**Background**

Indoor pilots race very small camera quadcopters through gates in halls and living rooms, and steer by the live picture. We are a specialist maker selling through dealers, and we need a 1.8 inch racing quadcopter, ready to fly. Dealers repair these craft at the counter, so spares must be common sizes and go in with hand tools. It is a middle-priced product: cost matters, but flying comes first.

**Goals**

- 80 mm motor diagonal, 1.8 inch propellers, one 3.7 V cell, analog video.
- Flying mass 44 g with the pack.
- Full thrust at least 2.5 times the weight; at least three minutes of hover on a pack.
- Camera angle adjustable from 20 to 30 degrees upward without dismantling. It must hold in a frontal knock of 100 times the camera's own weight.
- Pack changed without tools; its plug must not go in reversed.
- Motors stop when the radio signal is lost.

**Constraints**

- 500 a year.
- Everything, turning propellers included, within a 115 mm square.
- Packs are 7 x 18 x 36 mm, 350 mAh, with an A30 plug, and swell by up to a tenth in thickness.
- Propellers push onto 1.5 mm shafts. Cameras are the 14 mm nano size with an 8 mm lens neck. Flight electronics mount on M2 screws in a 25.5 mm square.
- Handling: 20 N down on the top or on any one motor, and 20 N pushing the pack home.
- Crash: the pack thrown sideways at 400 times its weight.
- Dry indoor use, with frequent crashes.
- We are a small workshop that routes metal plate and prints plastics. We hold no carbon sheet, and our printers do not take flexible filament.

# The design

**What the numbers ask for**

Four motors on an 80 mm diagonal stand 56.6 mm apart. With 45 mm propellers the discs clear each other by over 11 mm, and the swept square is 102 mm. Guard rings would fit inside 115 mm, but four printed rings 50 mm across, 4 mm high and 1 mm thick, which stand 1.5 mm off the blade tips, add about 3 g. With 44 g as the target I left the propellers open, but in a living room they can cut a hand or an eye, so each must get its ring. How the rings are carried and kept off the blades in a crash, and what their struts weigh, has still to be worked out. A whole ring would reach 0.75 mm over the deck's edge and keep the deck from lifting out, and the struts must leave room for the USB plug and for the fingers that pull the pack's plug.

The pack with its socket weighs about 9.5 g. At 400 times its weight it pushes sideways with 37 N, so I design for 40 N. The hand loads are 20 N each.

**Keeping screws out of the propellers**

M2 screws on a 25.5 mm square lie 18 mm from the centre. With the square's sides facing forward, each screw points at a motor. Its 3.8 mm head then comes to about 20 mm from the motor's axis, inside the disc's 22.5 mm radius. The heads reach 12 to 13 mm above the frame and the blade tips pass at 11 to 12 mm, so they would collide. I turn the stack 45 degrees. The screws then sit at nose, tail and sides, with more than 5 mm between heads and discs.

**Where the pack goes**

Above the electronics, the pack would cover the video transmitter and lift the camera by some 8 mm. Under the frame it slides in from the rear, and its holder is also the landing foot. The pack's middle lies 5.6 mm behind the centre. Camera, aerial and holder pull the balance forward, leaving it about 1.5 mm to the rear by estimate.

**A frame that survives a hand and some crashes**

The arm is 4.8 x 2 mm. From the end of its root fillet to the motor is 22.3 mm, so 20 N gives 445 N mm on a section modulus of 3.2 mm³, or 139 MPa. Aluminium 7075-T6 yields near 500 MPa, so an arm of it would take a set at about 70 N.

Printed PETG of that width would need 3.5 mm of thickness merely to reach its yield at 20 N, and would bend about 2 mm. Aluminium 2 mm thick would weigh 7.5 g; at 1.5 mm it saves nearly 2 g but bends for good at 40 N. Carbon laminate 2 mm thick springs back, and weighs 4.3 g. We hold none, so the frame is bought in ready cut, at a higher price, with its fibres along both pairs of arms and its edges rubbed smooth for the leads.

**Thrust from one cell**

For 37 g (0.36 N) from one 45 mm disc, ideal power is T^1.5/√(2ρA) = 3.5 W. At half that efficiency the shaft needs 7 W, which at 34,000 rpm is 2.0 mN m. A bought 1003 outrunner of 20,000 rpm per volt gives 0.48 mN m an ampere. At 5 A, less 0.5 A idle, that is 2.1 mN m: enough, with little to spare. Hover needs about 13 g a rotor and 0.7 mN m, against 1.2 mN m steady.

The propeller sits directly on the shaft, so there is no reducer. Two 1.5 x 4 x 1.2 mm ball bearings carry each rotor. Three M1.4 screws hold each motor from below.

Four motors at 5 A draw 20 A, and the electronics about 1 A more. The cell gives 26 A and the plug 25 A in bursts.

**Soft board, hard screws**

The flight board carries the gyro and the four speed controllers, so it floats on silicone grommets. If the screws clamped the grommets, their torque would set the softness. Aluminium tubes, 3 mm across, run from the frame to the screw heads and take the tightening force instead. The grommets keep about 9 N on each screw, 36 N in all, which holds deck and canopy up against the heads under a 20 N hand.

The board is FR4, 1 mm thick, with controller and supplies on top and speed controllers underneath. The receiver lies below it in an 18 mm window in the frame. The video transmitter rides on the rear of the deck.

**Camera tilt that stays put**

A fixed wedge gives one angle, so the camera hangs in a cradle on a cross axis. Screws straight into plastic would strip with repeated setting. Two M2 screws therefore pull on one threaded brass insert through the cradle's barrel, each over a wave washer that gives 80 N.

With friction of 0.25 at a mean radius of 1.7 mm, the two barrel ends hold 2 x 80 x 0.25 x 1.7 = 68 mN m. A knock of 100 times the camera's 1.85 g, 9.8 mm from the axis, asks 18 mN m. The canopy stops the tilt at 17 and 34 degrees. Both heads are reached from the sides with a 1.5 mm key.

The price is a close fit. The barrel has 0.05 mm of play at each end, because more would make the screws bend the printed cheeks and split them along a layer. Each one is checked with a feeler.

**Holding a pack that swells**

PETG does not stretch round a cell. The holder is therefore a rigid box, 18.6 mm wide and 8 mm high inside, which leaves 1 mm above a new pouch. A rubber band pulls the pack onto foam at the front with about 9 N. Rearward, that holds to roughly 100 times the pack's weight; beyond it the band stretches.

For 40 N sideways, two 1.5 mm walls about 22 mm long at the top take the load, 8.5 mm below the frame. If the floor makes them share it evenly, each sees 170 N mm on 8.2 mm³, or 21 MPa across the print layers. That is close enough to the strength of a layer bond to need a crash test. One wall alone would see 42 MPa and split, so the sharing must be worked out first; 2 mm walls would bring the 21 MPa down to 12.

**How 500 a year are made**

Holder, deck, canopy and cradle are printed in PETG, since 500 a year does not carry four moulds. The aerial mast must bend in a crash and out of the way of a key, which asks for TPU. Our printers do not take it, so this one small piece is moulded and bears the cost of a tool. Propellers, motors, camera, radios, band, fasteners and the carbon frame are bought. The flight board is our own drawing, and has to be ordered, as we make no circuits.

**Wires**

Three leads per motor run along the top of the arm under cloth tape and come up through plated holes in the board, to be soldered from above. The camera's leads have slack for the tilt and for lifting the canopy, and a bead of silicone holds them before their pads. Each radio has a coaxial lead with a U.FL plug: one to a T aerial under the nose, one up the mast.

**Building and repairing it**

1. The nose and tail nuts, foam, receiver and T aerial go into the holder.
2. The frame with its motors is laid on top, then the board on its grommets, then the tubes.
3. Leads are soldered and taped. Deck and transmitter follow.
4. Camera and cradle enter the canopy from below and take the tilt screws.
5. The canopy goes on and four M2 x 16 screws close the stack, with the two side nuts put on from below.
6. The mast snaps in, the propellers press on, and the pack slides in last.

A propeller pulls off. A motor takes longer: the canopy and deck come off and the arm's tape is cut, then there are three screws and three solder joints. All screws have dry nylon patches, because liquid thread lock cracks PETG.

**Check against the brief**

- 80 mm diagonal, 1.8 inch propellers, one cell, analog video: met.
- 115 mm square: 56.6 + 50 = 107 mm over the guard rings; to be checked once their struts are drawn.
- 44 g: missed. The other bought parts come to about 33 g and the carbon frame to 4.3 g; with the rest I expect about 49 g, where an aluminium frame would make it 52 g. With the guard rings it comes to 49 + 3 = 52 g before their struts, so will the buyer take a craft of that weight?
- Thrust 2.5 times the weight: 148 g against 52 g is about 2.8; to be tested.
- Three minutes of hover: at an estimated 5 A, four fifths of 350 mAh lasts 3.4 minutes; to be tested.
- Tilt 20 to 30 degrees: met, 17 to 34. Holding in a knock: 68 against 18 mN m by calculation; friction to be tested.
- Tool-free pack change: met, the band unhooks by hand. Keyed plug: met, two bevelled corners stop a reversed one 0.3 mm before its pins touch. A swollen pack fits: met, 1 mm free against 0.7 mm.
- Stop on lost signal: provided for, as the controller turns all bridges off; to be tested.
- Propeller, camera, pack and screw-pattern interfaces: met, with 1.5 mm shafts, a 14 mm camera on its 8 mm neck, a 7 x 18 x 36 mm pack and M2 on 25.5 mm.
- Spares of common sizes, fitted with hand tools: met for the bought parts other than the frame, though a motor also needs a soldering iron. Missed for the frame, flight board, mast and printed parts: they are our own shapes, so their spares come only from us. Will the buyer accept that, with dealers holding a stock?
- 20 N on a motor: 139 MPa along the fibres of the carbon arm; to be tested. 20 N on the canopy: to be tested. 20 N on the pack: about 15 MPa in the front wall, along the layers, where PETG yields near 45 MPa: met.
- Sideways crash, and frequent crashes in use: to be tested. Dry indoor use asks for no seals.
- Cost at 500 a year: not costed; the frame, the flight board and the mast's tool above all must be priced before release.

Two electrical weak spots remain. Board and transmitter are cooled only by the propellers' wind, so the transmitter switches off after 30 s on the ground, and the board's temperature must be measured in flight. Only the pack's total current is measured, so a blocked motor must be caught by its own controller. It would draw 9 A through 5 A bridges, so the cut-off has to be proved on a held rotor.

The guarding of the propellers is missed: the model below still has them bare. It cannot be released until the rings are on it and the buyer has answered about the weight and the spares.

design.py (build123d, millimetres) builds the pieces and their assembly, and ends with product, the parts list, where each made piece names the folder of its shop programs. Its other words: bodies: what moves as one, the first standing still; joins: how the copies of a body hold; joints: a tree, each at 0 in the pose drawn; holds_by: the pair that keeps a setting, or hand, or load; stops: copies that meet at the end of a range; cables: drawn only; order: each copy with the way it comes from, and how far; show: about six seconds of the product at work; in_place: wound, tied or threaded where it sits; yearly: how many are made in a year; spec: the ratings, loads, sizes and flows of such a product; drives: what moves each axis; balances: it walks, flies, swims or balances. Part 1 of 2:

FILE: design.py
"""1.8 inch toothpick FPV quadcopter, 80 mm motor diagonal, one cell, analog video."""
from math import cos, hypot, radians, sin, sqrt

from build123d import *

# The nose points to -y. Heights are measured from the frame's top face.

# ---- frame
DIAGONAL = 80
MOTOR_R = DIAGONAL / 2
FRAME_T = 2
ARM_W = 4.8
ARM_ROOT_R = 2
ARM_FLARE, ARM_FLARE_R = 6.8, 7  # from the motor's centre
PAD_SIDE = 4.1  # motor centre to each side of its triangular pad
PAD_TIP_R, PAD_SHOULDER, PAD_SHOULDER_R = 1.8, 2, 2.5
FRAME_WINDOW = 18  # takes the receiver
FRAME_WINDOW_R = 3
CLIP_RELIEF_D = 3  # under the shaft's end
MOTOR_PCD = 6.6  # standard micro motor face, 3 x M1.4
MOTOR_HOLE_D = 1.5
ARMS = {"front right": 225, "front left": 315, "rear left": 45, "rear right": 135}
BLADE_ANGLES = {"front right": 102, "front left": 92, "rear left": 30, "rear right": 23}
SPINS = {"front right": 1, "front left": -1, "rear left": 1, "rear right": -1}  # 1: anticlockwise from above

# ---- stack: standard 25.5 mm whoop pattern for M2, a corner forward
STACK = 25.5
STACK_TURN = 45
STACK_R = STACK / sqrt(2)
CORNER_R = 3
CORE = STACK + 2 * CORNER_R
M2 = 2
M2_FRAME_D = 2.1
M2_PRINT_D = 2.3
STACK_SCREW_L = 16
SPACER_D, SPACER_HOLE_D = 3, 3.2  # tubes from the frame to the screws' heads: 0.05 N m seats them, and leaves the grommets soft
CAP_HEAD_D, CAP_HEAD_H, CAP_KEY = 3.8, 2, 1.5  # ISO 4762 M2
NUT_AF, NUT_H = 4, 1.6  # ISO 4032 M2
BOARD_H = 3
BOARD_T = 1
BOARD_W = 30
BOARD_EAR_R = 3
BOARD_HOLE_D, BOARD_MOUTH = 4, 3  # standard seat of an M3-size damping grommet, open to the corner
BOARD_TOP = BOARD_H + BOARD_T
GROMMET_D = 4.8
GROMMET_SQUEEZE = 0.5  # at each end, drawn free: 70 Shore A then keeps 9 N on each screw
GROMMET_FLANGE_D, GROMMET_FLANGE_T = 7, 1
DECK_H = 6.5
DECK_T = 2
DECK_TOP = DECK_H + DECK_T
DECK_WINDOW, DECK_WINDOW_R = 24, 5.5
TRAY_W, TRAY_FRONT = 15, 3.5  # carries the video transmitter
USB_MOUTH, USB_TURN = (-5.3, 16.8), 20  # micro USB socket on the board's rear right edge, turned so that a straight plug passes the motor
USB_W, USB_L, USB_PROUD, USB_RELIEF = 9.6, 6.6, 0.7, 0.6  # its tab, its length, how far it overhangs the tab, and its room in the deck

# ---- motor, a bought outrunner of size 1003
SHAFT_D, SHAFT_TOP = 1.5, 14
BASE_T, BASE_HUB_D, BASE_EAR_D = 2.2, 6.4, 2.8
TUBE_D, TUBE_TOP, TUBE_STEP_D = 4.8, 6.6, 3.2
BEARING_D, BEARING_W = 4, 1.2  # 681X
BEARING_HEIGHTS = (0.8, TUBE_TOP - BEARING_W)
CLIP_D, CLIP_T, GROOVE_D = 2.6, 0.3, 1.1
TEETH, POLES = 9, 12
STATOR_D, STATOR_T, STATOR_H = 10.4, 3, 3.3
YOKE_D, TOOTH_W, SHOE_T, SLOT_W = 5.7, 0.9, 0.4, 0.7
COIL_FROM, COIL_TO, COIL_BUILD = 3, 4.6, 0.5
AIR_GAP, MAGNET_T = 0.15, 0.6
MAGNET_R = STATOR_D / 2 + AIR_GAP + MAGNET_T  # the ring is thick behind the magnets, and stepped for the bell
BELL_D, BELL_WALL, BELL_BOTTOM, BELL_RIM = 13.6, 0.4, 3.2, 7.5
BELL_SEAT, BELL_UNDER, BELL_CROWN = 6.5, 7, 8.1
BELL_BOSS_D, BELL_COLLAR_D, PROP_SEAT = 3.6, 5.4, 9
WINDOWS, WINDOW_FROM, WINDOW_TO, WINDOW_HALF, WINDOW_FLARE = 5, 2.3, 5.8, 32, 15  # the last two in degrees
MOTOR_SCREW, MOTOR_SCREW_L, MOTOR_HEAD_D, MOTOR_HEAD_H = 1.4, 4, 2.5, 0.8
LEAD_D, LEAD_PITCH = 1, 1.15
SLEEVE_FROM, SLEEVE_TO, SLEEVE_W, SLEEVE_T = BASE_HUB_D / 2, 8.5, 4, 1.5
TAPE_FROM, TAPE_W, TAPE_T = 20, 8, 0.15

# ---- propeller, bought: 1.8 inch, three blades
BLADES = 3
HUB_D, HUB_H = 4, SHAFT_TOP - PROP_SEAT
HUB_BORE = SHAFT_D - 0.01  # standard 1.5 push fit
BLADE_EDGE = 0.12
AEROFOIL = [(0.1, 0.45), (0.3, 0.75), (0.65, 1), (0.82, 0.92), (0.94, 0.62)]  # share of the chord from the trailing edge; share of the thickness
BLADE = [  # radius; leading edge y, z; trailing edge y, z; camber; thickness
    (1.2, 1.1, 4, -1.4, 2.2, 0.05, 0.9),
    (4, 2.8, 4.4, -2.4, 1.2, 0.15, 0.7),
    (7, 3.9, 4.5, -3.3, 0.9, 0.3, 0.6),
    (10, 4.4, 4.4, -3.5, 1, 0.35, 0.5),
    (13.5, 4.3, 4.1, -3.1, 1.4, 0.35, 0.45),
    (17, 3.8, 3.7, -2.6, 1.8, 0.3, 0.4),
    (20, 3.1, 3.3, -2.1, 2, 0.2, 0.35),
    (23.2, 2.2, 3, -1.6, 2.2, 0.1, 0.3)]
BLADE_TIP = [(22.5, -2.6), (21.9, 0.7), (19.8, 3.6)]

# ---- camera, a bought 14 mm nano camera; lengths run back from the lens's face
CAMERA_TILT, TILT_RANGE = 20, (-3, 14)  # the range is all that the lens's opening allows
PIVOT_Y, PIVOT_H = 2, 27
PIVOT_BACK, PIVOT_UP = 8.6, 9.8  # from the centre of the lens's face to the tilt axis
HOOD_D, HOOD_L, GLASS_D = 12, 3.7, 9
NECK_D, NECK_END = 8, 9
CAMERA_W, CAMERA_L = 14, 14
HARNESS_BACK, HARNESS_PITCH, HARNESS_W, HARNESS_T, HARNESS_IN, HARNESS_OUT, HARNESS_KEY = 11.6, 1.25, 4.5, 2.4, 2.5, 1, 0.6  # three-pin plug under the camera
CRADLE_D, CRADLE_PLAY, CRADLE_MOUTH, WEB_W = 10.4, 0.1, 7.3, 4
CRADLE_RISE = 0.3  # of the clip's outside over its bore: the arms taper, and bend evenly
BARREL_D, BARREL_W, BARREL_PLAY = 5, 6, 0.05  # at each end: a push fit, which the screws close without cracking the cheeks
WAY_IN = (3.4, -1.9)  # the cradle comes straight up to here, and then forward to its axis
TILT_SCREW_L, INSERT_D, INSERT_SEAT_D = 4, 3, 3.1  # both screws pull on one threaded brass spacer, glued through the barrel
WASHER_D, WASHER_BORE, WASHER_T = 4.5, 2.2, 0.5  # wave washer, 0.65 high when free; the screw is set to 0.04 N m, which gives 80 N; drawn flat as it sits
CHEEK_T, CHEEK_R = 1.3, 2.5
CHEEK_ROOT = [(-3.4, 0), (-3.4, 3), (3.8, 3), (3.8, 1), (2.5, 0)]  # ties each cheek to the roof and the flank: y, z from the tilt axis
CHEEK_GAP = BARREL_W + 2 * BARREL_PLAY
CHEEK_X = CHEEK_GAP / 2 + CHEEK_T

# ---- canopy
WALL = 1.3
FOOT_T, FOOT_BOSS_D = 1.2, 5.6
RAIL_W = 2  # ties the rear foot to the side feet
SIDE_FOOT_TOP, END_FOOT_TOP = 10, 11
CANOPY = [  # height; nose y; wing y, halfway out; rim x, y; shoulder x, y; tail y; walls as they lie in that level: at the nose, the flanks and the tail
    (DECK_TOP, -17, -9.8, 16.2, -5.2, 15.4, 3, 17.4, 3.4, 3, 3),
    (10.5, -14.6, -9.4, 14.2, -5.5, 13, 4.2, 16.6, 3.2, 2.1, 2.3),
    (13, -12.4, -9.1, 12.6, -5.6, 10.6, 5.6, 15.7, 2.8, 1.6, 2.4),
    (16.5, -10.5, -8.7, 10.9, -5.4, 8.2, 7.2, 14.4, 2, 1.5, 2.8),
    (20.5, -8.9, -7.8, 9.4, -5.1, 6.3, 8, 12.7, 1.4, 1.4, 2.5),
    (24.5, -7.3, -6.7, 8.1, -4.9, 5, 8.2, 10.8, 1.4, 1.4, 1.9),
    (28, -6, -5.6, 7, -4.6, 4.4, 6.8, 8.6, 1.4, 1.4, 1.8),
    (32, -4.6, -4.3, 5.6, -3.6, 3.4, 3.2, 4.6, 1.4, 1.4, 1.4)]
BROW = [(-7.6, 26), (-3.2, 29.8)]  # y, height
ROOF_PITCH = 10
ROOF_VENT = [(0, 5), (-2.1, 1.2), (2.1, 1.2)]  # across, and back from the brow
ROOF_RIB = [(0, 6.8), (0, 5.6), (3, 1.4), (4, 2), (1.2, 6.8)]
RIB_H, BEAD_D = 0.4, 1.1
BEAD_SINK, BEAD_STEPS = 0.1, 12
BEAD_TOP = [(6, -2.8, 29.6), (5, 0.4, 30.3), (3.7, 3.4, 30.8)]
LENS_OPENING = [(0, -6.9), (4.6, -5), (7.5, 0), (6.2, 7.2), (0, 10.2)]  # across, and up from the lens's axis
FRONT_ARCH = [(13.4, DECK_TOP - 0.3), (10.4, 10.6), (6.4, 12.3), (4, 12.4), (2.7, 11.5), (2.3, 10.2)]  # x, height
SIDE_WINDOW_FRONT, SIDE_WINDOW_TOP, SIDE_WINDOW_R = -1.7, 24.7, 1.5
SPINE = [(2.3, DECK_H), (2.3, 12), (3.4, SIDE_WINDOW_TOP - 1), (4.4, SIDE_WINDOW_TOP)]  # the rear leg: x, height
SIDE_FOOT = [(16.6, -5.6), (13.2, -5.6), (13.2, SIDE_WINDOW_FRONT - 0.2), (15.4, -1), (17.4, 3.6), (19.2, 3)]
GUSSET = [(13.2, DECK_TOP), (18, DECK_TOP), (18, END_FOOT_TOP), (11.4, 13.4)]  # from each flank down to its foot: x, height
GUSSET_Y, GUSSET_W = -3.2, 2

# ---- mast; lengths run along it from the canopy's back
MAST_Y, MAST_H, MAST_RISE = 5.4, 28.4, 45
SOCKET_D, SOCKET_FLOOR, SOCKET_END, SOCKET_SLOT, SOCKET_RIM = 6, 1.6, 6, 2, 0.6
SPIGOT_D, SOCKET_BORE, SOCKET_WAY = 3.6, 3.6, 3.2  # the way passes the aerial's plug
SOCKET_WINDOW_AT, SOCKET_WINDOW_L = 2.6, 3.6  # in the socket's upper side
BARB_H, BARB_W, BARB_L = 0.5, 1.2, 1.6  # snaps into that window
MAST_D, MAST_STEP, MAST_TIP_D, MAST_END = 4.6, 11.5, 2.6, 16.8
MAST_BORE = 1.2  # grips the aerial
FERRULE_D, FERRULE_L, FERRULE_SEAT_D = 1.6, 1.6, 1.7  # the aerial goes in from the spigot's end, up to its ferrule
FERRULE_END = SOCKET_FLOOR + FERRULE_L
MAST_HOLE = [(MAST_BORE / 2, MAST_END), (MAST_BORE / 2, FERRULE_END + 0.4), (FERRULE_SEAT_D / 2, FERRULE_END), (FERRULE_SEAT_D / 2, SOCKET_FLOOR)]  # radius, length
AERIAL_D, AERIAL_WIRE_D, AERIAL_END = 1.3, 0.4, 22
COAX_D = 0.8
UFL_D, UFL_H, UFL_IN = 2, 1.3, 1.8  # U.FL socket, and its distance from a module's edges
UFL_PLUG_D, UFL_PLUG_H, UFL_GRIP_L, UFL_TAIL_L, UFL_TAIL_W = 2.4, 1.8, 1, 2.8, 1.2

# ---- battery, holder and radio modules
CELL_T, CELL_W, CELL_L, CELL_R, CELL_FRONT = 7, 18, 36, 1, -12.4
CELL_TAIL = CELL_FRONT + CELL_L
CELL_SWELL = 0.7  # free above the pouch, besides its play: a tenth of its thickness
HOLDER_RIM_H, HOLDER_INSET = 4, 0.3
HOLDER_WALL, HOLDER_FLOOR, CELL_PLAY = 1.5, 1.2, 0.3
HOLDER_W = CELL_W + 2 * CELL_PLAY + 2 * HOLDER_WALL
HOLDER_FRONT, HOLDER_BACK, HOLDER_SHOULDER = -14.9, 11, -10.8
FLANGE_T, FLANGE_W = 1, 2.4  # lies under the frame's edge, and is the roof of all four nuts
FLANGE_RIB_Y, FLANGE_RIB_T, FLANGE_RIB_END = 3.7, 1.2, 17.4  # carry the side nuts' pull to the walls
GUIDE_W, GUIDE_T, STRAP_W, LEAD_IN = 3, 0.8, 4, 0.5  # rails along each wall guide the cell above and below; a strap closes each end of the floor
NUT_SLOT_W, NUT_NUB_D, NUT_NUB_GAP = NUT_AF + 0.1, 1.2, 3.8  # two nubs keep each end nut in its slot
NUT_SLOT_H, TIP_FLOOR, SHELF_T, SHELF_W = 1.9, 0.5, 1, 12
CELL_PAD_W, CELL_PAD_H, CELL_PAD_T = 16, 6, 1.5  # foam on the front wall that cushions the cell's nose, drawn free
CELL_TOP = -FRAME_T - HOLDER_RIM_H - CELL_PLAY - CELL_SWELL
FRAME_Z = -CELL_TOP + CELL_T + HOLDER_FLOOR  # the frame's top face above the floor
BAND_D, BAND_H = 1.2, CELL_TOP - 4.5  # a rubber band round the cell's tail, stretched by 60 %, pulls it onto the foam with 9 N
HOOK_Y, HOOK_L, HOOK_T, HOOK_OUT, HOOK_LIP = -2, 5, 1.6, 1.4, 1.2  # holds the band on each wall
EAR_W = 3.6
EAR = [(HOLDER_FRONT, -8.6), (-18, -8.6), (-18.8, -9.4), (-18.8, -11.2), (-15.6, -FRAME_Z), (HOLDER_FRONT, -FRAME_Z)]  # y, height
T_Y, T_H = -16.8, -10.3
T_SPAN, T_ARM_D, T_BODY_D, T_BODY_L, T_NUB_D, T_NUB_L, T_NUB_LEAN = 21, 1.5, 3.4, 10, 2.4, 2.4, 40
T_MOUTH = 1.1
PLUG_W, PLUG_T, PLUG_L, PLUG_PITCH, PIN_D, PIN_L = 7.4, 4.4, 5.5, 3, 2, 2.7  # A30
NOSE_W, NOSE_T, NOSE_L, NOSE_KEY, NOSE_PLAY = 6.1, 3.1, 3, 0.9, 0.05  # the socket's nose enters the plug's skirt; two bevelled corners let it in one way only
SOCKET_L, SOCKET_T, TERMINAL_D, TERMINAL_L = 4.6, 5, 2.4, 4.3
PLUG_GRIP = 0.02  # by which plugs and pins are larger than their sockets
PLUG_Y, PLUG_H = CELL_TAIL + SOCKET_T / 2, BAND_H + SOCKET_L / 2
FOAM_T, MODULE_T = 0.5, 0.8
RECEIVER_W = 10
VIDEO_W, VIDEO_L = 14, 9
VIDEO_Y = TRAY_FRONT + VIDEO_L / 2
RECEIVER_UFL, VIDEO_UFL = (UFL_IN - RECEIVER_W / 2,) * 2, (UFL_IN - VIDEO_W / 2, VIDEO_L / 2 - UFL_IN)  # the transmitter's is pressed on from above, beside the canopy
WIRE_D, POWER_D = 0.9, 1.6
RELIEF_Y, RELIEF_W, RELIEF_L, RELIEF_H, RELIEF_PITCH = -10.9, 5.6, 1.6, 2, 1.7  # holds the camera's leads before their pads

# ---- solder pads of the flight board in its own axes: +x faces the rear left motor, +y the rear right one
PHASE_R, PHASE_PITCH = 13.7, 2.2  # plated holes: the motor leads come up through them and are soldered from above
PHASE_SHIFTS = {"rear right": -2 * PHASE_PITCH}  # along the edge, to make way for the USB socket
BATTERY_PADS = {"plus": (13.2, 5.8), "minus": (13.2, 8.6)}
CAMERA_PADS = {"video": (-10.7, -8.1), "ground": (-9.4, -9.4), "supply": (-8.1, -10.7)}
RECEIVER_PADS = {"tx": (-8.4, -13), "rx": (-6.6, -13), "supply": (4.4, -13), "ground": (6.2, -13)}
VIDEO_PADS = {"video": (10.2, -8.2), "supply": (12.8, -7.6), "ground": (12.8, -5.8), "control": (10.2, -6.4)}

ON_BASE = (Align.CENTER, Align.CENTER, Align.MIN)
HANGING = (Align.CENTER, Align.CENTER, Align.MAX)


def polar(r, angle):
    return r * cos(radians(angle)), r * sin(radians(angle))


def mirrored(half):
    """A whole outline from its half at +x."""
    return [*half, *[(-x, y) for x, y in reversed(half) if x]]


def keyed(width, depth, key):
    """Adds a plug's outline, with its two corners at +y bevelled, to the sketch that is being built."""
    return Polygon(*mirrored([(width / 2, -depth / 2), (width / 2, depth / 2 - key), (width / 2 - key, depth / 2)]), align=None)


def turned(profile):
    """Adds a solid of revolution about z, from corners (radius, z), to the part that is being built."""
    with BuildSketch(Plane.XZ) as sketch:
        Polygon(*profile, align=None)
    return revolve(sketch.sketch, Axis.Z)


# The camera's own axes: origin on the tilt axis, x along it, y back along the lens's axis, z up.
CAMERA_PLACE = Pos(0, PIVOT_Y, PIVOT_H) * Rot(-CAMERA_TILT, 0, 0)
LENS_PLANE = Plane((0, -PIVOT_BACK, -PIVOT_UP), x_dir=(-1, 0, 0), z_dir=(0, 1, 0))
HARNESS_PLACE = Pos(0, HARNESS_BACK - PIVOT_BACK, -PIVOT_UP - CAMERA_W / 2)
MAST_PLACE = Pos(0, MAST_Y, MAST_H) * Rot(MAST_RISE - 90, 0, 0)
USB_PLACE = Pos(USB_MOUTH) * Rot(0, 0, USB_TURN)  # in the board's axes; the plug comes from +y
MAST_AXIS = Axis.Z.located(MAST_PLACE)
ROOF_PLANE = Plane(Pos(0, *BROW[1]) * Rot(ROOF_PITCH, 0, 0))


def make_frame():
    with BuildPart() as frame:
        with BuildSketch() as plan:
            RectangleRounded(CORE, CORE, CORNER_R, rotation=STACK_TURN)
            with PolarLocations(MOTOR_R / 2, len(ARMS), STACK_TURN):
                Rectangle(MOTOR_R, ARM_W)
            fillet([v for v in plan.vertices() if abs(hypot(v.X, v.Y) - hypot(CORE / 2, ARM_W / 2)) < 0.01], ARM_ROOT_R)
            with BuildSketch(mode=Mode.PRIVATE) as pad:
                with BuildLine():
                    half = [(2 * PAD_SIDE, 0), (-PAD_SHOULDER, (2 * PAD_SIDE + PAD_SHOULDER) / sqrt(3)), (-ARM_FLARE, ARM_W / 2), (-MOTOR_R / 2, ARM_W / 2)]
                    Polyline(*half, *[(x, -y) for x, y in reversed(half) if y], close=True)
                make_face()
                for (x, _), radius in zip(half, (PAD_TIP_R, PAD_SHOULDER_R, ARM_FLARE_R)):
                    fillet(pad.vertices().filter_by_position(Axis.X, x - 0.01, x + 0.01), radius)
            with PolarLocations(MOTOR_R, len(ARMS), STACK_TURN):
                add(pad.sketch)
            RectangleRounded(FRAME_WINDOW, FRAME_WINDOW, FRAME_WINDOW_R, rotation=STACK_TURN, mode=Mode.SUBTRACT)
        extrude(amount=-FRAME_T)
        with PolarLocations(STACK_R, 4):
            Hole(M2_FRAME_D / 2)
        with PolarLocations(MOTOR_R, len(ARMS), STACK_TURN):
            Hole(CLIP_RELIEF_D / 2)
            with PolarLocations(MOTOR_PCD / 2, 3):
                Hole(MOTOR_HOLE_D / 2)
    return frame.part


def make_battery_holder():
    inner, rim, under = CELL_W / 2 + CELL_PLAY, CORE - 2 * HOLDER_INSET, -FRAME_T - HOLDER_RIM_H
    corner, middle, length = CORNER_R - HOLDER_INSET, (HOLDER_FRONT + HOLDER_BACK) / 2, HOLDER_BACK - HOLDER_FRONT
    with BuildPart() as holder:
        with BuildSketch(Plane.XY.offset(-FRAME_T)):  # flange
            RectangleRounded(rim, rim, corner, rotation=STACK_TURN)
            with BuildSketch(mode=Mode.SUBTRACT):
                Rectangle(rim - 2 * FLANGE_W, rim - 2 * FLANGE_W, rotation=STACK_TURN)
                Rectangle(2 * inner, -2 * (HOLDER_FRONT + HOLDER_WALL), mode=Mode.INTERSECT)
        extrude(amount=-FLANGE_T)
        with BuildSketch(Plane.XY.offset(-FRAME_T)):  # rim, with a boss at each end
            RectangleRounded(rim, rim, corner, rotation=STACK_TURN)
            RectangleRounded(rim - 2 * HOLDER_WALL, rim - 2 * HOLDER_WALL, 2, rotation=STACK_TURN, mode=Mode.SUBTRACT)
            Rectangle(HOLDER_W, 2 * CORE, mode=Mode.INTERSECT)
            with PolarLocations(STACK_R, 2, 90):
                Circle(CORNER_R)
                Rectangle(CORNER_R, 2 * CORNER_R, align=(Align.MAX, Align.CENTER))
        extrude(amount=-HOLDER_RIM_H)
        with Locations((0, 0, -FRAME_T)):
            Box(2 * inner, SHELF_W, SHELF_T, align=HANGING)  # shelf for the receiver
        with BuildSketch(Plane.YZ.offset(inner)):  # side wall
            Polygon((HOLDER_BACK, -FRAME_T), (HOLDER_SHOULDER, -FRAME_T), (HOLDER_FRONT, under), (HOLDER_FRONT, -FRAME_Z), (HOLDER_BACK, -FRAME_Z), align=None)
        extrude(amount=HOLDER_WALL, dir=(1, 0, 0))
        with Locations((inner, HOLDER_FRONT, under)):
            Box(GUIDE_W, length, GUIDE_T, align=(Align.MAX, Align.MIN, Align.MIN))  # upper rail
        with BuildSketch(Plane.YZ.offset(HOLDER_W / 2)):  # clips the aerial
            Polygon(*EAR, align=None)
        extrude(amount=EAR_W, dir=(-1, 0, 0))
        with BuildSketch(Plane.YZ.offset(HOLDER_W / 2)):  # the band's hook, and its lip
            with Locations((HOOK_Y + (HOOK_L - HOOK_T) / 2, BAND_H)):
                SlotOverall(HOOK_L, HOOK_T)
        extrude(amount=HOOK_OUT)
        with BuildSketch(Plane.YZ.offset(HOLDER_W / 2 + HOOK_OUT)):
            with Locations((HOOK_Y + (HOOK_L - HOOK_T - HOOK_LIP) / 2, BAND_H)):
                SlotOverall(HOOK_L + HOOK_LIP, HOOK_T)
        extrude(amount=HOOK_LIP)
        for side in (1, -1):
            with BuildSketch(Plane.XZ.offset(side * FLANGE_RIB_Y)):
                Polygon((HOLDER_W / 2, -FRAME_T - FLANGE_T), (FLANGE_RIB_END, -FRAME_T - FLANGE_T), (HOLDER_W / 2, under), align=None)
            extrude(amount=FLANGE_RIB_T / 2, both=True)
        mirror(about=Plane.YZ)
        with Locations((0, HOLDER_FRONT + HOLDER_WALL / 2, -FRAME_Z)):
            Box(HOLDER_W, HOLDER_WALL, FRAME_Z + under, align=ON_BASE)  # front wall
        with BuildSketch(Plane.XY.offset(-FRAME_Z)):  # floor
            with Locations((0, middle)):
                Rectangle(HOLDER_W, length)
                RectangleRounded(2 * (inner - GUIDE_W), length - 2 * STRAP_W, 3, mode=Mode.SUBTRACT)
        extrude(amount=HOLDER_FLOOR)
        chamfer(holder.edges().filter_by_position(Axis.Y, HOLDER_BACK - 0.01, HOLDER_BACK + 0.01).filter_by_position(Axis.X, -inner - 0.01, inner + 0.01)
                .filter_by_position(Axis.Z, 0.1 - FRAME_Z, under - 0.1), LEAD_IN)
        with BuildSketch(Plane.YZ):
            with Locations((T_Y, T_H)):
                Circle(T_ARM_D / 2)
                Rectangle(T_MOUTH, 3, align=(Align.CENTER, Align.MIN))
        extrude(amount=HOLDER_W, both=True, mode=Mode.SUBTRACT)
        with BuildSketch(Plane.XY.offset(-FRAME_T - FLANGE_T)):  # the end nuts are pushed in from inside; a floor shuts the screws off from the cell
            with PolarLocations(STACK_R, 2, 90):
                RegularPolygon(NUT_SLOT_W / 2, 6, major_radius=False)
                Rectangle(2 * CORNER_R, NUT_SLOT_W, align=(Align.MAX, Align.CENTER))
                with Locations(*[(-NUT_AF / 2, side * (NUT_NUB_GAP + NUT_NUB_D) / 2) for side in (1, -1)]):
                    Circle(NUT_NUB_D / 2, mode=Mode.SUBTRACT)
        extrude(amount=-NUT_SLOT_H, mode=Mode.SUBTRACT)
        with Locations((0, 0, -FRAME_T)), PolarLocations(STACK_R, 4):
            Cylinder(M2_PRINT_D / 2, HOLDER_RIM_H - TIP_FLOOR, align=HANGING, mode=Mode.SUBTRACT)
    return holder.part


def make_flight_board():
    with BuildPart() as board:
        with BuildSketch() as plan:
            RectangleRounded(BOARD_W, BOARD_W, (BOARD_W - STACK) / 2)
            with GridLocations(STACK, STACK, 2, 2):
                Circle(BOARD_EAR_R)
            fillet([v for v in plan.vertices() if abs(max(abs(v.X), abs(v.Y)) - BOARD_W / 2) < 0.001 and min(abs(v.X), abs(v.Y)) < STACK / 2], 1)
            with Locations(USB_PLACE * Pos(0, -USB_PROUD)):
                Rectangle(USB_W, USB_L, align=(Align.CENTER, Align.MAX))
            fillet(plan.vertices().filter_by(lambda v: abs(v.X - USB_MOUTH[0] - 1) < USB_W * 0.6 and v.Y > BOARD_W / 2 - 1), 1)
            with PolarLocations(STACK_R, 4, STACK_TURN):
                Circle(BOARD_HOLE_D / 2, mode=Mode.SUBTRACT)
                Rectangle(BOARD_HOLE_D, BOARD_MOUTH, align=(Align.MIN, Align.CENTER), mode=Mode.SUBTRACT)
        extrude(amount=BOARD_T)
    return board.part


def make_deck():
    with BuildPart() as deck:
        with BuildSketch():
            RectangleRounded(CORE, CORE, CORNER_R, rotation=STACK_TURN)
            with BuildSketch(mode=Mode.PRIVATE) as window:
                RectangleRounded(DECK_WINDOW, DECK_WINDOW, DECK_WINDOW_R, rotation=STACK_TURN)
                with Locations((0, TRAY_FRONT)):
                    RectangleRounded(TRAY_W, CORE, 1, align=(Align.CENTER, Align.MIN), mode=Mode.SUBTRACT)
            add(window.sketch, mode=Mode.SUBTRACT)
        extrude(amount=DECK_T)
        with Locations(Rot(0, 0, STACK_TURN) * USB_PLACE):
            Box(USB_W, 2 * USB_L, 2 * USB_RELIEF, mode=Mode.SUBTRACT)
        with PolarLocations(STACK_R, 4):
            Hole(SPACER_HOLE_D / 2)
    return deck.part


def canopy_level(row, hollow):
    """One level of the canopy: a bowed front, two straight flanks and a bowed back."""
    h, nose, wing, rim_x, rim_y, shoulder_x, shoulder_y, tail, *walls = row
    ahead, t, back = walls if hollow else (0, 0, 0)
    rim, shoulder = (rim_x - 1.15 * t, rim_y + 0.6 * t), (shoulder_x - 0.9 * t, shoulder_y + 0.5 * t - back)
    front = [(0, nose + ahead), (rim[0] / 2, wing + 0.8 * ahead), rim]
    with BuildSketch(Plane.XY.offset(h)) as level:
        with BuildLine():
            Spline(*[(-x, y) for x, y in front[:0:-1]], *front)
            Line(rim, shoulder)
            ThreePointArc(shoulder, (0, tail - back), (-shoulder[0], shoulder[1]))
            Line((-shoulder[0], shoulder[1]), (-rim[0], rim[1]))
        make_face()
    return level.sketch


def canopy_body(hollow):
    """The canopy's outer shape, or the room inside it, closed by the brow and the roof."""
    levels = [canopy_level(row, hollow) for row in CANOPY]
    drop = WALL if hollow else 0
    far = ROOF_PLANE.from_local_coords((0, 30, 0))
    with BuildPart() as body:
        loft(levels)
        with BuildSketch(Plane.YZ):
            Polygon(*[(y + 0.4 * drop, h - drop) for y, h in (*BROW, (far.Y, far.Z))], (far.Y, 45), (-20, 45), (-20, BROW[0][1] - drop), align=None)
        extrude(amount=CORE, both=True, mode=Mode.SUBTRACT)
    return body.part


def make_canopy():
    outside, room = canopy_body(False), canopy_body(True)
    pivot = Plane((0, PIVOT_Y, PIVOT_H), x_dir=(0, 1, 0), z_dir=(1, 0, 0))
    socket_window = Plane(MAST_PLACE * Pos(0, 0, SOCKET_WINDOW_AT) * Rot(90, 0, 0))
    with BuildPart() as cheek_root:
        with BuildSketch(pivot.offset(CHEEK_GAP / 2)):
            Polygon(*CHEEK_ROOT, align=None)
        extrude(amount=CORE, dir=(1, 0, 0))
        add(outside, mode=Mode.INTERSECT)
    with BuildPart() as canopy:
        add(outside)
        with Locations(MAST_PLACE * Pos(0, 0, -1)):
            Cylinder(SOCKET_D / 2, SOCKET_END + 1, align=ON_BASE)
        chamfer(canopy.faces().filter_by(GeomType.PLANE).sort_by(MAST_AXIS)[-1].edges(), 0.5)
        with BuildSketch(socket_window):  # a raised rim round the socket's window
            RectangleRounded(SOCKET_SLOT + 2 * SOCKET_RIM, SOCKET_WINDOW_L + 2 * SOCKET_RIM, 2 * SOCKET_RIM)
        extrude(amount=SOCKET_D / 2 + RIB_H / 2)
        add(room, mode=Mode.SUBTRACT)
        split(bisect_by=Plane.YZ)  # the left half is formed, and mirrored
        with BuildSketch(Plane.YZ):
            with Locations((SIDE_WINDOW_FRONT, SIDE_WINDOW_TOP)):
                RectangleRounded(MAST_Y - SIDE_WINDOW_FRONT, SIDE_WINDOW_TOP, SIDE_WINDOW_R, align=(Align.MIN, Align.MAX))
        extrude(amount=CORE, mode=Mode.SUBTRACT)
        with BuildSketch(Plane.XZ.offset(-PIVOT_Y)):
            Polygon(*SPINE, (CORE, SIDE_WINDOW_TOP), (CORE, DECK_H), align=None)
        extrude(amount=CORE, dir=(0, 1, 0), mode=Mode.SUBTRACT)
        with BuildSketch(Plane.XZ):
            with BuildLine():
                arch = Spline(*FRONT_ARCH)
                Polyline(arch @ 1, (FRONT_ARCH[-1][0], DECK_H), (FRONT_ARCH[0][0], DECK_H), arch @ 0)
            make_face()
        extrude(amount=CORE, dir=(0, -1, 0), mode=Mode.SUBTRACT)
        with BuildLine(mode=Mode.PRIVATE) as rim:  # a bead along the front edge
            Spline((SIDE_FOOT[0][0] - 0.8, SIDE_FOOT[0][1] + 0.7, DECK_TOP + BEAD_D * 0.6),
                   *[(row[3] - BEAD_SINK, row[4] + BEAD_SINK, row[0]) for row in CANOPY[1:-1]], *BEAD_TOP)
        for k in range(BEAD_STEPS + 1):
            along = rim.line.edge() % (k / BEAD_STEPS)
            with BuildSketch(Plane(rim.line.edge() @ (k / BEAD_STEPS), x_dir=along.cross(Vector(1, 0, 0.6)), z_dir=along)):
                Circle(BEAD_D / 2)
        loft()
        with BuildSketch(Plane.XY.offset(DECK_TOP)) as foot:
            Polygon((STACK_R + CORNER_R * sqrt(2), 0), *SIDE_FOOT, align=None)
            fillet(foot.vertices().sort_by(Axis.X)[-1], CORNER_R)
            fillet(foot.vertices().group_by(Axis.Y)[0].sort_by(Axis.X)[-1], 2)
            with Locations(polar(CORE / 2 - RAIL_W / 2, STACK_TURN)):
                Rectangle(RAIL_W, STACK, rotation=STACK_TURN)
            with Locations((0, STACK_R)):
                Circle(CORNER_R)
            split(bisect_by=Plane.YZ)
        extrude(amount=FOOT_T, dir=(0, 0, 1))
        with Locations((STACK_R, 0, DECK_TOP)):
            Cylinder(FOOT_BOSS_D / 2, SIDE_FOOT_TOP - DECK_TOP, align=ON_BASE)
        with BuildSketch(Plane.XZ.offset(-GUSSET_Y)):
            Polygon(*GUSSET, align=None)
        extrude(amount=GUSSET_W / 2, both=True)
        add(cheek_root.part)
        mirror(about=Plane.YZ)
        with BuildSketch(Plane.XY.offset(DECK_TOP)):
            with Locations((0, 0.6 - STACK_R), (0, STACK_R - 0.6)):
                SlotCenterToCenter(1.2, FOOT_BOSS_D, rotation=90)
        extrude(amount=END_FOOT_TOP - DECK_TOP)
        with Locations((0, STACK_R, END_FOOT_TOP), (0, -STACK_R, END_FOOT_TOP)):
            Cylinder(CAP_HEAD_D / 2 + 0.2, 4, align=ON_BASE, mode=Mode.SUBTRACT)
        with Locations((0, 0, DECK_TOP)), PolarLocations(STACK_R, 4):
            Cylinder(SPACER_HOLE_D / 2, 8, mode=Mode.SUBTRACT)
        with BuildSketch(ROOF_PLANE.offset(-RIB_H)):
            Polygon(*ROOF_RIB, align=None)
            mirror(about=Plane.YZ)
        extrude(amount=2 * RIB_H, dir=ROOF_PLANE.z_dir)
        with BuildSketch(ROOF_PLANE) as vent:
            Polygon(*ROOF_VENT, align=None)
            fillet(vent.vertices(), 0.4)
        extrude(amount=2, both=True, mode=Mode.SUBTRACT)
        with BuildSketch(Plane(CAMERA_PLACE * LENS_PLANE.location).offset(NECK_END / 2)) as opening:
            Polygon(*mirrored(LENS_OPENING), align=None)
            fillet(opening.vertices().filter_by_position(Axis.Y, -10, 1), 3)
        extrude(amount=-NECK_END, mode=Mode.SUBTRACT)
        with BuildSketch(Plane(CAMERA_PLACE * Rot(-TILT_RANGE[1], 0, 0) * LENS_PLANE.location).offset(NECK_END)):  # room for the camera, and flats that stop its tilt
            Rectangle(CAMERA_W + 0.6, CAMERA_W)
        extrude(amount=CAMERA_L - NECK_END, mode=Mode.SUBTRACT)
        with Locations(pivot):  # cheeks of the tilt joint
            Cylinder(CHEEK_R, 2 * CHEEK_X)
            Cylinder(M2_PRINT_D / 2, CORE, mode=Mode.SUBTRACT)
        for side in (1, -1):
            with BuildSketch(pivot.offset(side * CHEEK_X)):  # seat of the washer, open to the side window
                SlotCenterPoint((0, -CHEEK_R / 2), (0, 0), WASHER_D + 0.2)
            extrude(amount=side * 4, mode=Mode.SUBTRACT)
        with BuildSketch(pivot):  # room for the cradle's barrel, and its way in
            SlotCenterPoint((WAY_IN[0] / 2, WAY_IN[1] / 2), WAY_IN, BARREL_D + 0.6)
            SlotCenterPoint((WAY_IN[0], WAY_IN[1] - CHEEK_R), WAY_IN, BARREL_D + 0.6)
        extrude(amount=CHEEK_GAP / 2, both=True, mode=Mode.SUBTRACT)
        with Locations(MAST_PLACE * Pos(0, 0, SOCKET_FLOOR)):
            Cylinder(SOCKET_BORE / 2, SOCKET_END, align=ON_BASE, mode=Mode.SUBTRACT)
            Cylinder(SOCKET_WAY / 2, SOCKET_END, align=HANGING, mode=Mode.SUBTRACT)
        with BuildSketch(socket_window):
            RectangleRounded(SOCKET_SLOT, SOCKET_WINDOW_L, 0.6)
        extrude(amount=SOCKET_D, mode=Mode.SUBTRACT)
    return canopy.part


def make_mast():
    with BuildPart() as mast:
        with BuildSketch(Plane.XZ) as section:
            Polygon(*MAST_HOLE, (SPIGOT_D / 2 - 0.3, SOCKET_FLOOR), (SPIGOT_D / 2, SOCKET_FLOOR + 0.8), (SPIGOT_D / 2, SOCKET_END),
                    (MAST_D / 2, SOCKET_END), (MAST_D / 2, MAST_STEP - 0.6), (MAST_TIP_D / 2, MAST_STEP + 0.2), (MAST_TIP_D / 2, MAST_END), align=None)
            fillet(section.vertices().group_by(Axis.X)[-1].sort_by(Axis.Y)[-1], 1.2)
        revolve(axis=Axis.Z)
        catch, root = SOCKET_WINDOW_AT + SOCKET_WINDOW_L / 2 - 0.2, 0.2 - SPIGOT_D / 2
        with BuildSketch(Plane.YZ):
            Polygon((root, catch), (-SPIGOT_D / 2 - BARB_H, catch), (-SPIGOT_D / 2 - BARB_H, catch - 0.4), (root, catch - BARB_L), align=None)
        extrude(amount=BARB_W / 2, both=True)
    return mast.part


def make_camera_cradle():
    length, top = NECK_END - HOOD_L - 2 * CRADLE_PLAY, CAMERA_W / 2 + CRADLE_PLAY - PIVOT_UP
    with BuildPart() as cradle:
        with BuildSketch(LENS_PLANE.offset(HOOD_L + CRADLE_PLAY)):  # a clip round the lens's neck
            with Locations((0, CRADLE_RISE)):
                Circle(CRADLE_D / 2)
                with Locations((0, -CRADLE_D / 2)):
                    Rectangle(CRADLE_D, 4, mode=Mode.SUBTRACT)
            Polygon(*mirrored([(CRADLE_MOUTH / 2, 0), (CRADLE_MOUTH / 2, -2.4), (CRADLE_MOUTH / 2 + 0.6, -4)]), align=None, mode=Mode.SUBTRACT)
        extrude(amount=length)
        back, neck = NECK_END - CRADLE_PLAY - PIVOT_BACK, NECK_D / 2 - PIVOT_UP
        with BuildSketch(Plane.YZ):  # a narrow web leaves the clip's arms long
            Polygon((-2.1, 0.6), (-3.6, CRADLE_D / 2 - PIVOT_UP), (-3.6, neck - 0.5), (back, neck - 0.5), (back, 0), align=None)
        extrude(amount=WEB_W / 2, both=True)
        with BuildSketch(Plane.YZ):  # barrel, and the pad that keeps the camera level
            Circle(BARREL_D / 2)
            Polygon((0, top), (1.8, top), (1.8, 0), (0, 0), align=None)
        extrude(amount=BARREL_W / 2, both=True)
        chamfer([edge for side in (0, -1) for edge in cradle.edges().filter_by_position(Axis.Z, -BARREL_D / 2 - 0.5, BARREL_D).group_by(Axis.X)[side].filter_by(GeomType.CIRCLE)], 0.3)  # leads it in between the cheeks
        with Locations(LENS_PLANE):
            Cylinder(NECK_D / 2, NECK_END, align=ON_BASE, mode=Mode.SUBTRACT)
        Cylinder(INSERT_SEAT_D / 2, BARREL_W, rotation=(0, 90, 0), mode=Mode.SUBTRACT)
    return cradle.part


# ---- bought parts

def camber_point(row, share):
    """A point (y, z) of the blade's mean line, at that share of the chord from the trailing edge."""
    _, lead_y, lead_z, trail_y, trail_z, camber, _ = row
    return Vector(trail_y + share * (lead_y - trail_y), trail_z + share * (lead_z - trail_z) + 4 * camber * share * (1 - share))


def blade_level(row):
    chord = camber_point(row, 1) - camber_point(row, 0)
    heights = [(0, BLADE_EDGE), *[(share, part * row[-1] * chord.length / chord.X) for share, part in AEROFOIL], (1, BLADE_EDGE)]
    with BuildSketch(Plane.YZ.offset(row[0])) as level:
        with BuildLine():
            back, face = [Edge.make_spline([camber_point(row, share) + Vector(0, side * height / 2) for share, height in heights],
                                           parameters=[share for share, _ in heights]) for side in (1, -1)]
            add([back, face])
            Line(back @ 1, face @ 1)
            Line(face @ 0, back @ 0)
        make_face()
    return level.sketch


def make_propeller_ccw():
    levels = [blade_level(row) for row in BLADE]
    with BuildPart() as blade:
        loft(levels)
        with BuildSketch():
            with BuildLine():
                tip = ThreePointArc(*BLADE_TIP)
                Polyline(tip @ 1, (MOTOR_R, BLADE_TIP[-1][1]), (MOTOR_R, BLADE_TIP[0][1]), tip @ 0)
            make_face()
        extrude(amount=HUB_H, both=True, mode=Mode.SUBTRACT)
    with BuildPart() as propeller:
        bore = HUB_BORE / 2
        turned([(bore + 0.2, 0), (HUB_D / 2, 0), (HUB_D / 2, HUB_H - 0.2), (HUB_D / 2 - 0.2, HUB_H), (bore, HUB_H), (bore, 0.3)])
        with PolarLocations(0, BLADES):
            add(blade.part)
    return propeller.part


def make_propeller_cw():
    other_hand = make_propeller_ccw()
    with BuildPart() as propeller:
        add(other_hand)
        mirror(about=Plane.XZ, mode=Mode.REPLACE)
    return propeller.part


def make_grommet():
    bore, body, neck, flange = SPACER_D / 2, GROMMET_D / 2, BOARD_HOLE_D / 2, GROMMET_FLANGE_D / 2
    with BuildPart() as grommet:
        with BuildSketch(Plane.XZ) as section:
            Polygon((bore, -GROMMET_SQUEEZE), (body, -GROMMET_SQUEEZE), (body, BOARD_H), (neck, BOARD_H), (neck, BOARD_TOP), (body, BOARD_TOP), (body, DECK_H - GROMMET_FLANGE_T),
                    (flange, DECK_H - GROMMET_FLANGE_T), (flange, DECK_H), (body, DECK_H), (body, DECK_H + GROMMET_SQUEEZE), (bore, DECK_H + GROMMET_SQUEEZE), align=None)
            fillet(section.vertices().group_by(Axis.X)[-1], 0.4)
            fillet(section.vertices().group_by(Axis.Y)[0].sort_by(Axis.X)[-1], 0.5)
        revolve(axis=Axis.Z)
    return grommet.part


def make_spacer(length):
    with BuildPart() as spacer:
        Cylinder(SPACER_D / 2, length, align=ON_BASE)
        Hole(M2_FRAME_D / 2)
    return spacer.part


def make_side_spacer():
    return make_spacer(SIDE_FOOT_TOP)


def make_end_spacer():
    return make_spacer(END_FOOT_TOP)


def make_motor_base():
    with BuildPart() as base:
        with BuildSketch():
            Circle(BASE_HUB_D / 2)
            with PolarLocations(MOTOR_PCD / 2 - 0.5, 3):
                SlotCenterToCenter(1, BASE_EAR_D)
        extrude(amount=BASE_T)
        Cylinder(TUBE_D / 2, TUBE_TOP, align=ON_BASE)
        Cylinder(TUBE_STEP_D / 2, TUBE_TOP, align=ON_BASE, mode=Mode.SUBTRACT)
        Cylinder(BEARING_D / 2, BEARING_HEIGHTS[0] + BEARING_W, align=ON_BASE, mode=Mode.SUBTRACT)
        with Locations((0, 0, TUBE_TOP)):
            Cylinder(BEARING_D / 2, BEARING_W, align=HANGING, mode=Mode.SUBTRACT)
        with PolarLocations(MOTOR_PCD / 2, 3):
            Cylinder(MOTOR_SCREW / 2, BASE_T, align=ON_BASE, mode=Mode.SUBTRACT)
    return base.part


def make_motor_stator():
    with BuildPart() as stator:
        with BuildSketch(Plane.XY.offset(STATOR_H)):
            Circle(STATOR_D / 2)
            Circle(STATOR_D / 2 - SHOE_T, mode=Mode.SUBTRACT)
            with PolarLocations(STATOR_D / 2, TEETH, 180 / TEETH):
                Rectangle(2, SLOT_W, mode=Mode.SUBTRACT)
            with PolarLocations(0, TEETH):
                Rectangle(STATOR_D / 2 - SHOE_T / 2, TOOTH_W, align=(Align.MIN, Align.CENTER))
            Circle(YOKE_D / 2)
            Circle(TUBE_D / 2, mode=Mode.SUBTRACT)
        extrude(amount=STATOR_T)
    return stator.part


def make_motor_winding():
    with BuildPart() as coil:
        with BuildSketch(Plane.YZ.offset(COIL_FROM)):
            with Locations((0, STATOR_H + STATOR_T / 2)):
                RectangleRounded(TOOTH_W + 2 * COIL_BUILD, STATOR_T + 2 * COIL_BUILD, 0.8)
                Rectangle(TOOTH_W, STATOR_T, mode=Mode.SUBTRACT)
        extrude(amount=COIL_TO - COIL_FROM)
    with BuildPart() as winding:
        link = STATOR_H - COIL_BUILD  # the wires that run from coil to coil
        turned([(COIL_FROM + 0.2, link - 0.2), (COIL_FROM + 0.8, link - 0.2), (COIL_FROM + 0.8, link + 0.2), (COIL_FROM + 0.2, link + 0.2)])
        with PolarLocations(0, TEETH):
            add(coil.part)
    return winding.part


def make_motor_bearing():
    bore, outer = SHAFT_D / 2, BEARING_D / 2
    shield = [(bore + 0.35, 0), (bore + 0.35, 0.1), (outer - 0.35, 0.1), (outer - 0.35, 0)]
    with BuildPart() as bearing:
        turned([(bore, 0), *shield, (outer, 0), (outer, BEARING_W), *[(r, BEARING_W - z) for r, z in reversed(shield)], (bore, BEARING_W)])
    return bearing.part


def make_motor_sleeve():
    with BuildPart() as sleeve:
        with BuildSketch(Plane.YZ.offset(-SLEEVE_TO)):
            with Locations((0, SLEEVE_T / 2)):
                SlotOverall(SLEEVE_W, SLEEVE_T)
        extrude(amount=SLEEVE_TO - SLEEVE_FROM)
    return sleeve.part


def make_motor_bell():
    bore, spigot = SHAFT_D / 2, BELL_D / 2 - BELL_WALL
    with BuildPart() as bell:
        turned([(bore, TUBE_TOP), (bore + 0.35, TUBE_TOP), (bore + 0.7, BELL_UNDER), (WINDOW_TO - 0.2, BELL_UNDER), (WINDOW_TO - 0.2, BELL_SEAT), (spigot, BELL_SEAT),
                (spigot, BELL_RIM - 0.15), (spigot - 0.15, BELL_RIM), (WINDOW_TO + 0.1, BELL_RIM), (BELL_COLLAR_D / 2, BELL_CROWN), (BELL_COLLAR_D / 2 - 0.3, BELL_CROWN + 0.3),
                (BELL_BOSS_D / 2, BELL_CROWN + 0.3), (BELL_BOSS_D / 2, PROP_SEAT), (bore, PROP_SEAT)])
        with BuildSketch(mode=Mode.PRIVATE) as window:
            with BuildLine():
                rim = ThreePointArc(polar(WINDOW_TO, -WINDOW_HALF), (WINDOW_TO, 0), polar(WINDOW_TO, WINDOW_HALF))
                Polyline(rim @ 1, (WINDOW_FROM + 0.6, 0.9), (WINDOW_FROM + 0.6, -0.9), rim @ 0)
            make_face()
            fillet(window.vertices(), 0.4)
        with BuildSketch():
            with PolarLocations(0, WINDOWS):
                add(window.sketch)
        extrude(amount=PROP_SEAT, dir=(0, 0, 1), mode=Mode.SUBTRACT)
        with BuildSketch(Plane.XY.offset(BELL_RIM - 0.2)):  # the windows' edges are bevelled
            with PolarLocations(0, WINDOWS):
                add(window.sketch)
        extrude(amount=PROP_SEAT - BELL_RIM, dir=(0, 0, 1), taper=-WINDOW_FLARE, mode=Mode.SUBTRACT)
    return bell.part


def make_motor_ring():
    outer, top = BELL_D / 2, BELL_RIM - 0.2
    with BuildPart() as ring:
        turned([(MAGNET_R, BELL_BOTTOM), (outer - 0.1, BELL_BOTTOM), (outer, BELL_BOTTOM + 0.1), (outer, top - 0.2), (outer - 0.2, top), (outer - BELL_WALL, top),
                (outer - BELL_WALL, BELL_SEAT), (MAGNET_R, BELL_SEAT)])
    return ring.part


def make_motor_magnets():
    with BuildPart() as magnets:
        with BuildSketch(Plane.XY.offset(STATOR_H)):
            Circle(MAGNET_R)
            Circle(STATOR_D / 2 + AIR_GAP, mode=Mode.SUBTRACT)
            with PolarLocations(MAGNET_R - 0.1, POLES):  # the twelve stand apart on their film of glue
                Rectangle(2, 0.4, align=(Align.MAX, Align.CENTER), mode=Mode.SUBTRACT)
        extrude(amount=BELL_SEAT - STATOR_H)
    return magnets.part


def make_motor_shaft():
    r, groove = SHAFT_D / 2, BEARING_HEIGHTS[0]
    with BuildPart() as shaft:
        turned([(0, 0), (r, 0), (r, groove - CLIP_T), (GROOVE_D / 2, groove - CLIP_T), (GROOVE_D / 2, groove), (r, groove), (r, SHAFT_TOP - 0.2),
                (r - 0.15, SHAFT_TOP), (0, SHAFT_TOP)])
    return shaft.part


def make_motor_clip():
    with BuildPart() as clip:
        with BuildSketch(Plane.XY.offset(BEARING_HEIGHTS[0] - CLIP_T)):
            Circle(CLIP_D / 2)
            Circle(GROOVE_D / 2, mode=Mode.SUBTRACT)
            Rectangle(CLIP_D, GROOVE_D - 0.2, align=(Align.MIN, Align.CENTER), mode=Mode.SUBTRACT)
        extrude(amount=CLIP_T)
    return clip.part


def make_motor_screw():
    with BuildPart() as screw:
        Cylinder(MOTOR_HEAD_D / 2, MOTOR_HEAD_H, align=ON_BASE)
        fillet(screw.edges().group_by(Axis.Z)[-1], 0.3)
        Cylinder(MOTOR_SCREW / 2, MOTOR_SCREW_L, align=HANGING)
        chamfer(screw.edges().group_by(Axis.Z)[0], 0.15)
        with Locations((0, 0, MOTOR_HEAD_H)), PolarLocations(0, 2, 0, 180):
            Box(1.5, 0.35, 0.55, align=HANGING, mode=Mode.SUBTRACT)
    return screw.part


def make_cap_screw(length):
    with BuildPart() as screw:
        Cylinder(CAP_HEAD_D / 2, CAP_HEAD_H, align=ON_BASE)
        chamfer(screw.edges().group_by(Axis.Z)[-1], 0.2)
        Cylinder(M2 / 2, length, align=HANGING)
        chamfer(screw.edges().group_by(Axis.Z)[0], 0.24)
        with BuildSketch(Plane.XY.offset(CAP_HEAD_H)):
            RegularPolygon(CAP_KEY / 2, 6, major_radius=False)
        extrude(amount=-1.1, mode=Mode.SUBTRACT)
    return screw.part


def make_stack_screw():
    return make_cap_screw(STACK_SCREW_L)


def make_tilt_screw():
    return make_cap_screw(TILT_SCREW_L)

def make_insert():
    with BuildPart() as insert:
        Cylinder(INSERT_D / 2, BARREL_W)
        Hole(M2 / 2)
    return insert.part


def make_wave_washer():
    with BuildPart() as washer:
        Cylinder(WASHER_D / 2, WASHER_T, align=ON_BASE)
        Hole(WASHER_BORE / 2)
    return washer.part


def make_stack_nut():
    with BuildPart() as nut:
        turned([(M2 / 2, 0), (NUT_AF / 2, 0), (NUT_AF / 2 + 0.4, 0.3), (NUT_AF / 2 + 0.4, NUT_H - 0.3), (NUT_AF / 2, NUT_H), (M2 / 2, NUT_H)])
        with BuildSketch():
            RegularPolygon(NUT_AF / 2, 6, major_radius=False)
        extrude(amount=NUT_H, mode=Mode.INTERSECT)
    return nut.part


def make_arm_tape():
    leads = LEAD_PITCH + LEAD_D / 2
    with BuildPart() as tape:
        with BuildSketch(Plane.YZ):
            inside = Polygon(*mirrored([(ARM_W / 2, -FRAME_T), (ARM_W / 2, 0), (leads, LEAD_D + 0.05)]), align=None)
            offset(amount=TAPE_T)
            add(inside, mode=Mode.SUBTRACT)
        extrude(amount=TAPE_W)
    return tape.part


def make_camera():
    with BuildPart() as camera:
        with BuildSketch(LENS_PLANE.offset(NECK_END)):
            RectangleRounded(CAMERA_W, CAMERA_W, 1.5)
        extrude(amount=CAMERA_L - NECK_END)
        chamfer(camera.faces().sort_by(Axis.Y)[-1].edges(), 0.5)
        with Locations(LENS_PLANE):
            Cylinder(NECK_D / 2, NECK_END, align=ON_BASE)
            Cylinder(HOOD_D / 2, HOOD_L, align=ON_BASE)
            chamfer(camera.faces().sort_by(Axis.Y)[0].edges(), 0.4)
            Cylinder(GLASS_D / 2, 1, align=ON_BASE, mode=Mode.SUBTRACT)
        with BuildSketch(Plane(HARNESS_PLACE)):
            keyed(HARNESS_W - PLUG_GRIP, HARNESS_T - PLUG_GRIP, HARNESS_KEY)
        extrude(amount=HARNESS_IN, mode=Mode.SUBTRACT)
    return camera.part


def make_camera_plug():
    with BuildPart() as plug:
        with BuildSketch(Plane.XY.offset(-HARNESS_OUT)):
            keyed(HARNESS_W, HARNESS_T, HARNESS_KEY)
        extrude(amount=HARNESS_IN + HARNESS_OUT)
    return plug.part


def make_camera_lens():
    """The front element with its stop ring; the lens's axis is z."""
    with BuildPart() as lens:
        with BuildSketch(Plane.XZ):
            with BuildLine():
                dome = ThreePointArc((0, -0.1), (0.8, 0), (1.4, 0.25))
                Polyline(dome @ 1, (1.7, 0.25), (1.9, 0.05), (2.2, 0.05), (2.4, 0.25), (GLASS_D / 2, 0.5), (GLASS_D / 2, 1), (0, 1), dome @ 0)
            make_face()
        revolve(axis=Axis.Z)
    return lens.part


def make_video_aerial():
    with BuildPart() as aerial:
        turned([(0, SOCKET_FLOOR), (FERRULE_D / 2, SOCKET_FLOOR), (FERRULE_D / 2, FERRULE_END + 0.1), (AERIAL_D / 2, FERRULE_END + 0.3), (AERIAL_D / 2, MAST_END),
                (AERIAL_WIRE_D / 2, MAST_END + 0.4), (AERIAL_WIRE_D / 2, AERIAL_END), (0, AERIAL_END)])
    return aerial.part


def make_receiver_aerial():
    with BuildPart() as aerial:
        Cylinder(T_BODY_D / 2, T_BODY_L, rotation=(0, 90, 0))
        fillet(aerial.edges().filter_by(GeomType.CIRCLE), 0.8)
        Cylinder(T_ARM_D / 2, T_SPAN, rotation=(0, 90, 0))
        with Locations(Rot(T_NUB_LEAN, 0, 0)):  # the ferrule that the lead enters
            Cylinder(T_NUB_D / 2, T_NUB_L, align=ON_BASE)
            with Locations((0, 0, T_NUB_L)):
                Cylinder(T_ARM_D / 2, 0.3, align=HANGING, mode=Mode.SUBTRACT)
    return aerial.part


def make_aerial_plug():
    """U.FL; the lead leaves along +x."""
    with BuildPart() as plug:
        with Locations((0, 0, UFL_PLUG_H - UFL_GRIP_L)):
            Cylinder(UFL_PLUG_D / 2, UFL_PLUG_H, align=HANGING)
            Box(UFL_TAIL_L, UFL_TAIL_W, UFL_TAIL_W, align=(Align.MIN, Align.CENTER, Align.MAX))
        Cylinder((UFL_D - PLUG_GRIP) / 2, UFL_GRIP_L, align=HANGING, mode=Mode.SUBTRACT)
    return plug.part


def make_module(width, length, chips, socket):
    """A small radio board with its chips (x, y, width, length, height) and a U.FL socket."""
    with BuildPart() as module:
        with BuildSketch():
            RectangleRounded(width, length, 0.8)
        extrude(amount=MODULE_T)
        for x, y, w, l, h in chips:
            with Locations((x, y, MODULE_T)):
                Box(w, l, h, align=ON_BASE)
        with Locations((*socket, MODULE_T)):
            Cylinder(UFL_D / 2, UFL_H, align=ON_BASE)
    return module.part


def make_receiver():
    return make_module(RECEIVER_W, RECEIVER_W, [(1.8, 1.8, 5, 5, 0.9), (-2.9, 2.4, 2.5, 3.2, 0.7)], RECEIVER_UFL)


def make_video_transmitter():
    return make_module(VIDEO_W, VIDEO_L, [(1, 0.8, 6, 6, 0.9), (-4.6, -2.6, 3, 3, 0.9)], VIDEO_UFL)


def make_foam_pad():
    with BuildPart() as pad:
        Box(RECEIVER_W - 1, RECEIVER_W - 1, FOAM_T, align=ON_BASE)
    return pad.part


def make_lead_strain_relief():
    with BuildPart() as relief:
        Box(RELIEF_W, RELIEF_L, RELIEF_H, align=ON_BASE)
        fillet(relief.edges().filter_by_position(Axis.Z, 0.1, RELIEF_H), 0.6)
    return relief.part


def make_battery_pad():
    with BuildPart() as pad:
        Box(CELL_PAD_W, CELL_PAD_T, CELL_PAD_H, align=(Align.CENTER, Align.MIN, Align.CENTER))
    return pad.part


def make_battery_band():
    """As it lies: two strands round the cell's tail and its socket, which turn about the holder's hooks."""
    gap, x = (HOOK_T + BAND_D) / 2, (HOLDER_W + BAND_D) / 2
    corners = [(HOLDER_W / 2, HOLDER_FRONT), (HOLDER_W / 2, HOLDER_BACK), (CELL_W / 2, CELL_TAIL), (PLUG_W / 2, CELL_TAIL + SOCKET_T)]
    with BuildSketch() as wrapped:
        Polygon(*mirrored([(corner_x - CELL_R, corner_y - CELL_R) for corner_x, corner_y in corners]), align=None)
        offset(amount=CELL_R + BAND_D / 2)
        split(bisect_by=Plane.XZ.offset(-HOOK_Y), keep=Keep.BOTTOM)
    with BuildPart() as band:
        with BuildLine() as loop:
            for side in (1, -1):
                add([Pos(0, 0, side * gap) * edge for edge in wrapped.edges().sort_by(Axis.Y)[1:]])
                ThreePointArc((side * x, HOOK_Y, gap), (side * x, HOOK_Y - gap, 0), (side * x, HOOK_Y, -gap))
        with BuildSketch(Plane(loop.wire() @ 0, z_dir=loop.wire() % 0)):
            Circle(BAND_D / 2)
        sweep(path=loop.wire())
    return band.part


def make_battery():
    with BuildPart() as battery:
        with Locations((0, CELL_FRONT, CELL_TOP)):
            Box(CELL_W, CELL_L, CELL_T, align=(Align.CENTER, Align.MIN, Align.MAX))
        fillet(battery.edges(), CELL_R)
    return battery.part


def make_battery_socket():
    with BuildPart() as socket:
        Box(PLUG_W, SOCKET_T, SOCKET_L, align=HANGING)
        fillet(socket.edges().filter_by(Axis.Z).group_by(Axis.Y)[-1], CELL_R)
        with BuildSketch():
            keyed(NOSE_W, NOSE_T, NOSE_KEY)
        extrude(amount=NOSE_L)
        with Locations((0, 0, NOSE_L)), GridLocations(PLUG_PITCH, 0, 2, 1):
            Cylinder((TERMINAL_D - PLUG_GRIP) / 2, TERMINAL_L, align=HANGING, mode=Mode.SUBTRACT)
    return socket.part


def make_battery_terminal():
    with BuildPart() as terminal:
        with Locations((0, 0, NOSE_L)):
            Cylinder(TERMINAL_D / 2, TERMINAL_L, align=HANGING)
            Cylinder((PIN_D - PLUG_GRIP) / 2, NOSE_L, align=HANGING, mode=Mode.SUBTRACT)
    return terminal.part


def make_battery_plug():
    """Turned round, its skirt lands on the nose's square corners before the pins touch."""
    with BuildPart() as plug:
        with BuildSketch():
            keyed(PLUG_W, PLUG_T, NOSE_KEY)
        extrude(amount=PLUG_L)
        with BuildSketch():
            keyed(NOSE_W + 2 * NOSE_PLAY, NOSE_T + 2 * NOSE_PLAY, NOSE_KEY)
        extrude(amount=NOSE_L, mode=Mode.SUBTRACT)
        with GridLocations(PLUG_PITCH, 0, 2, 1):
            Hole((PIN_D - PLUG_GRIP) / 2)
    return plug.part
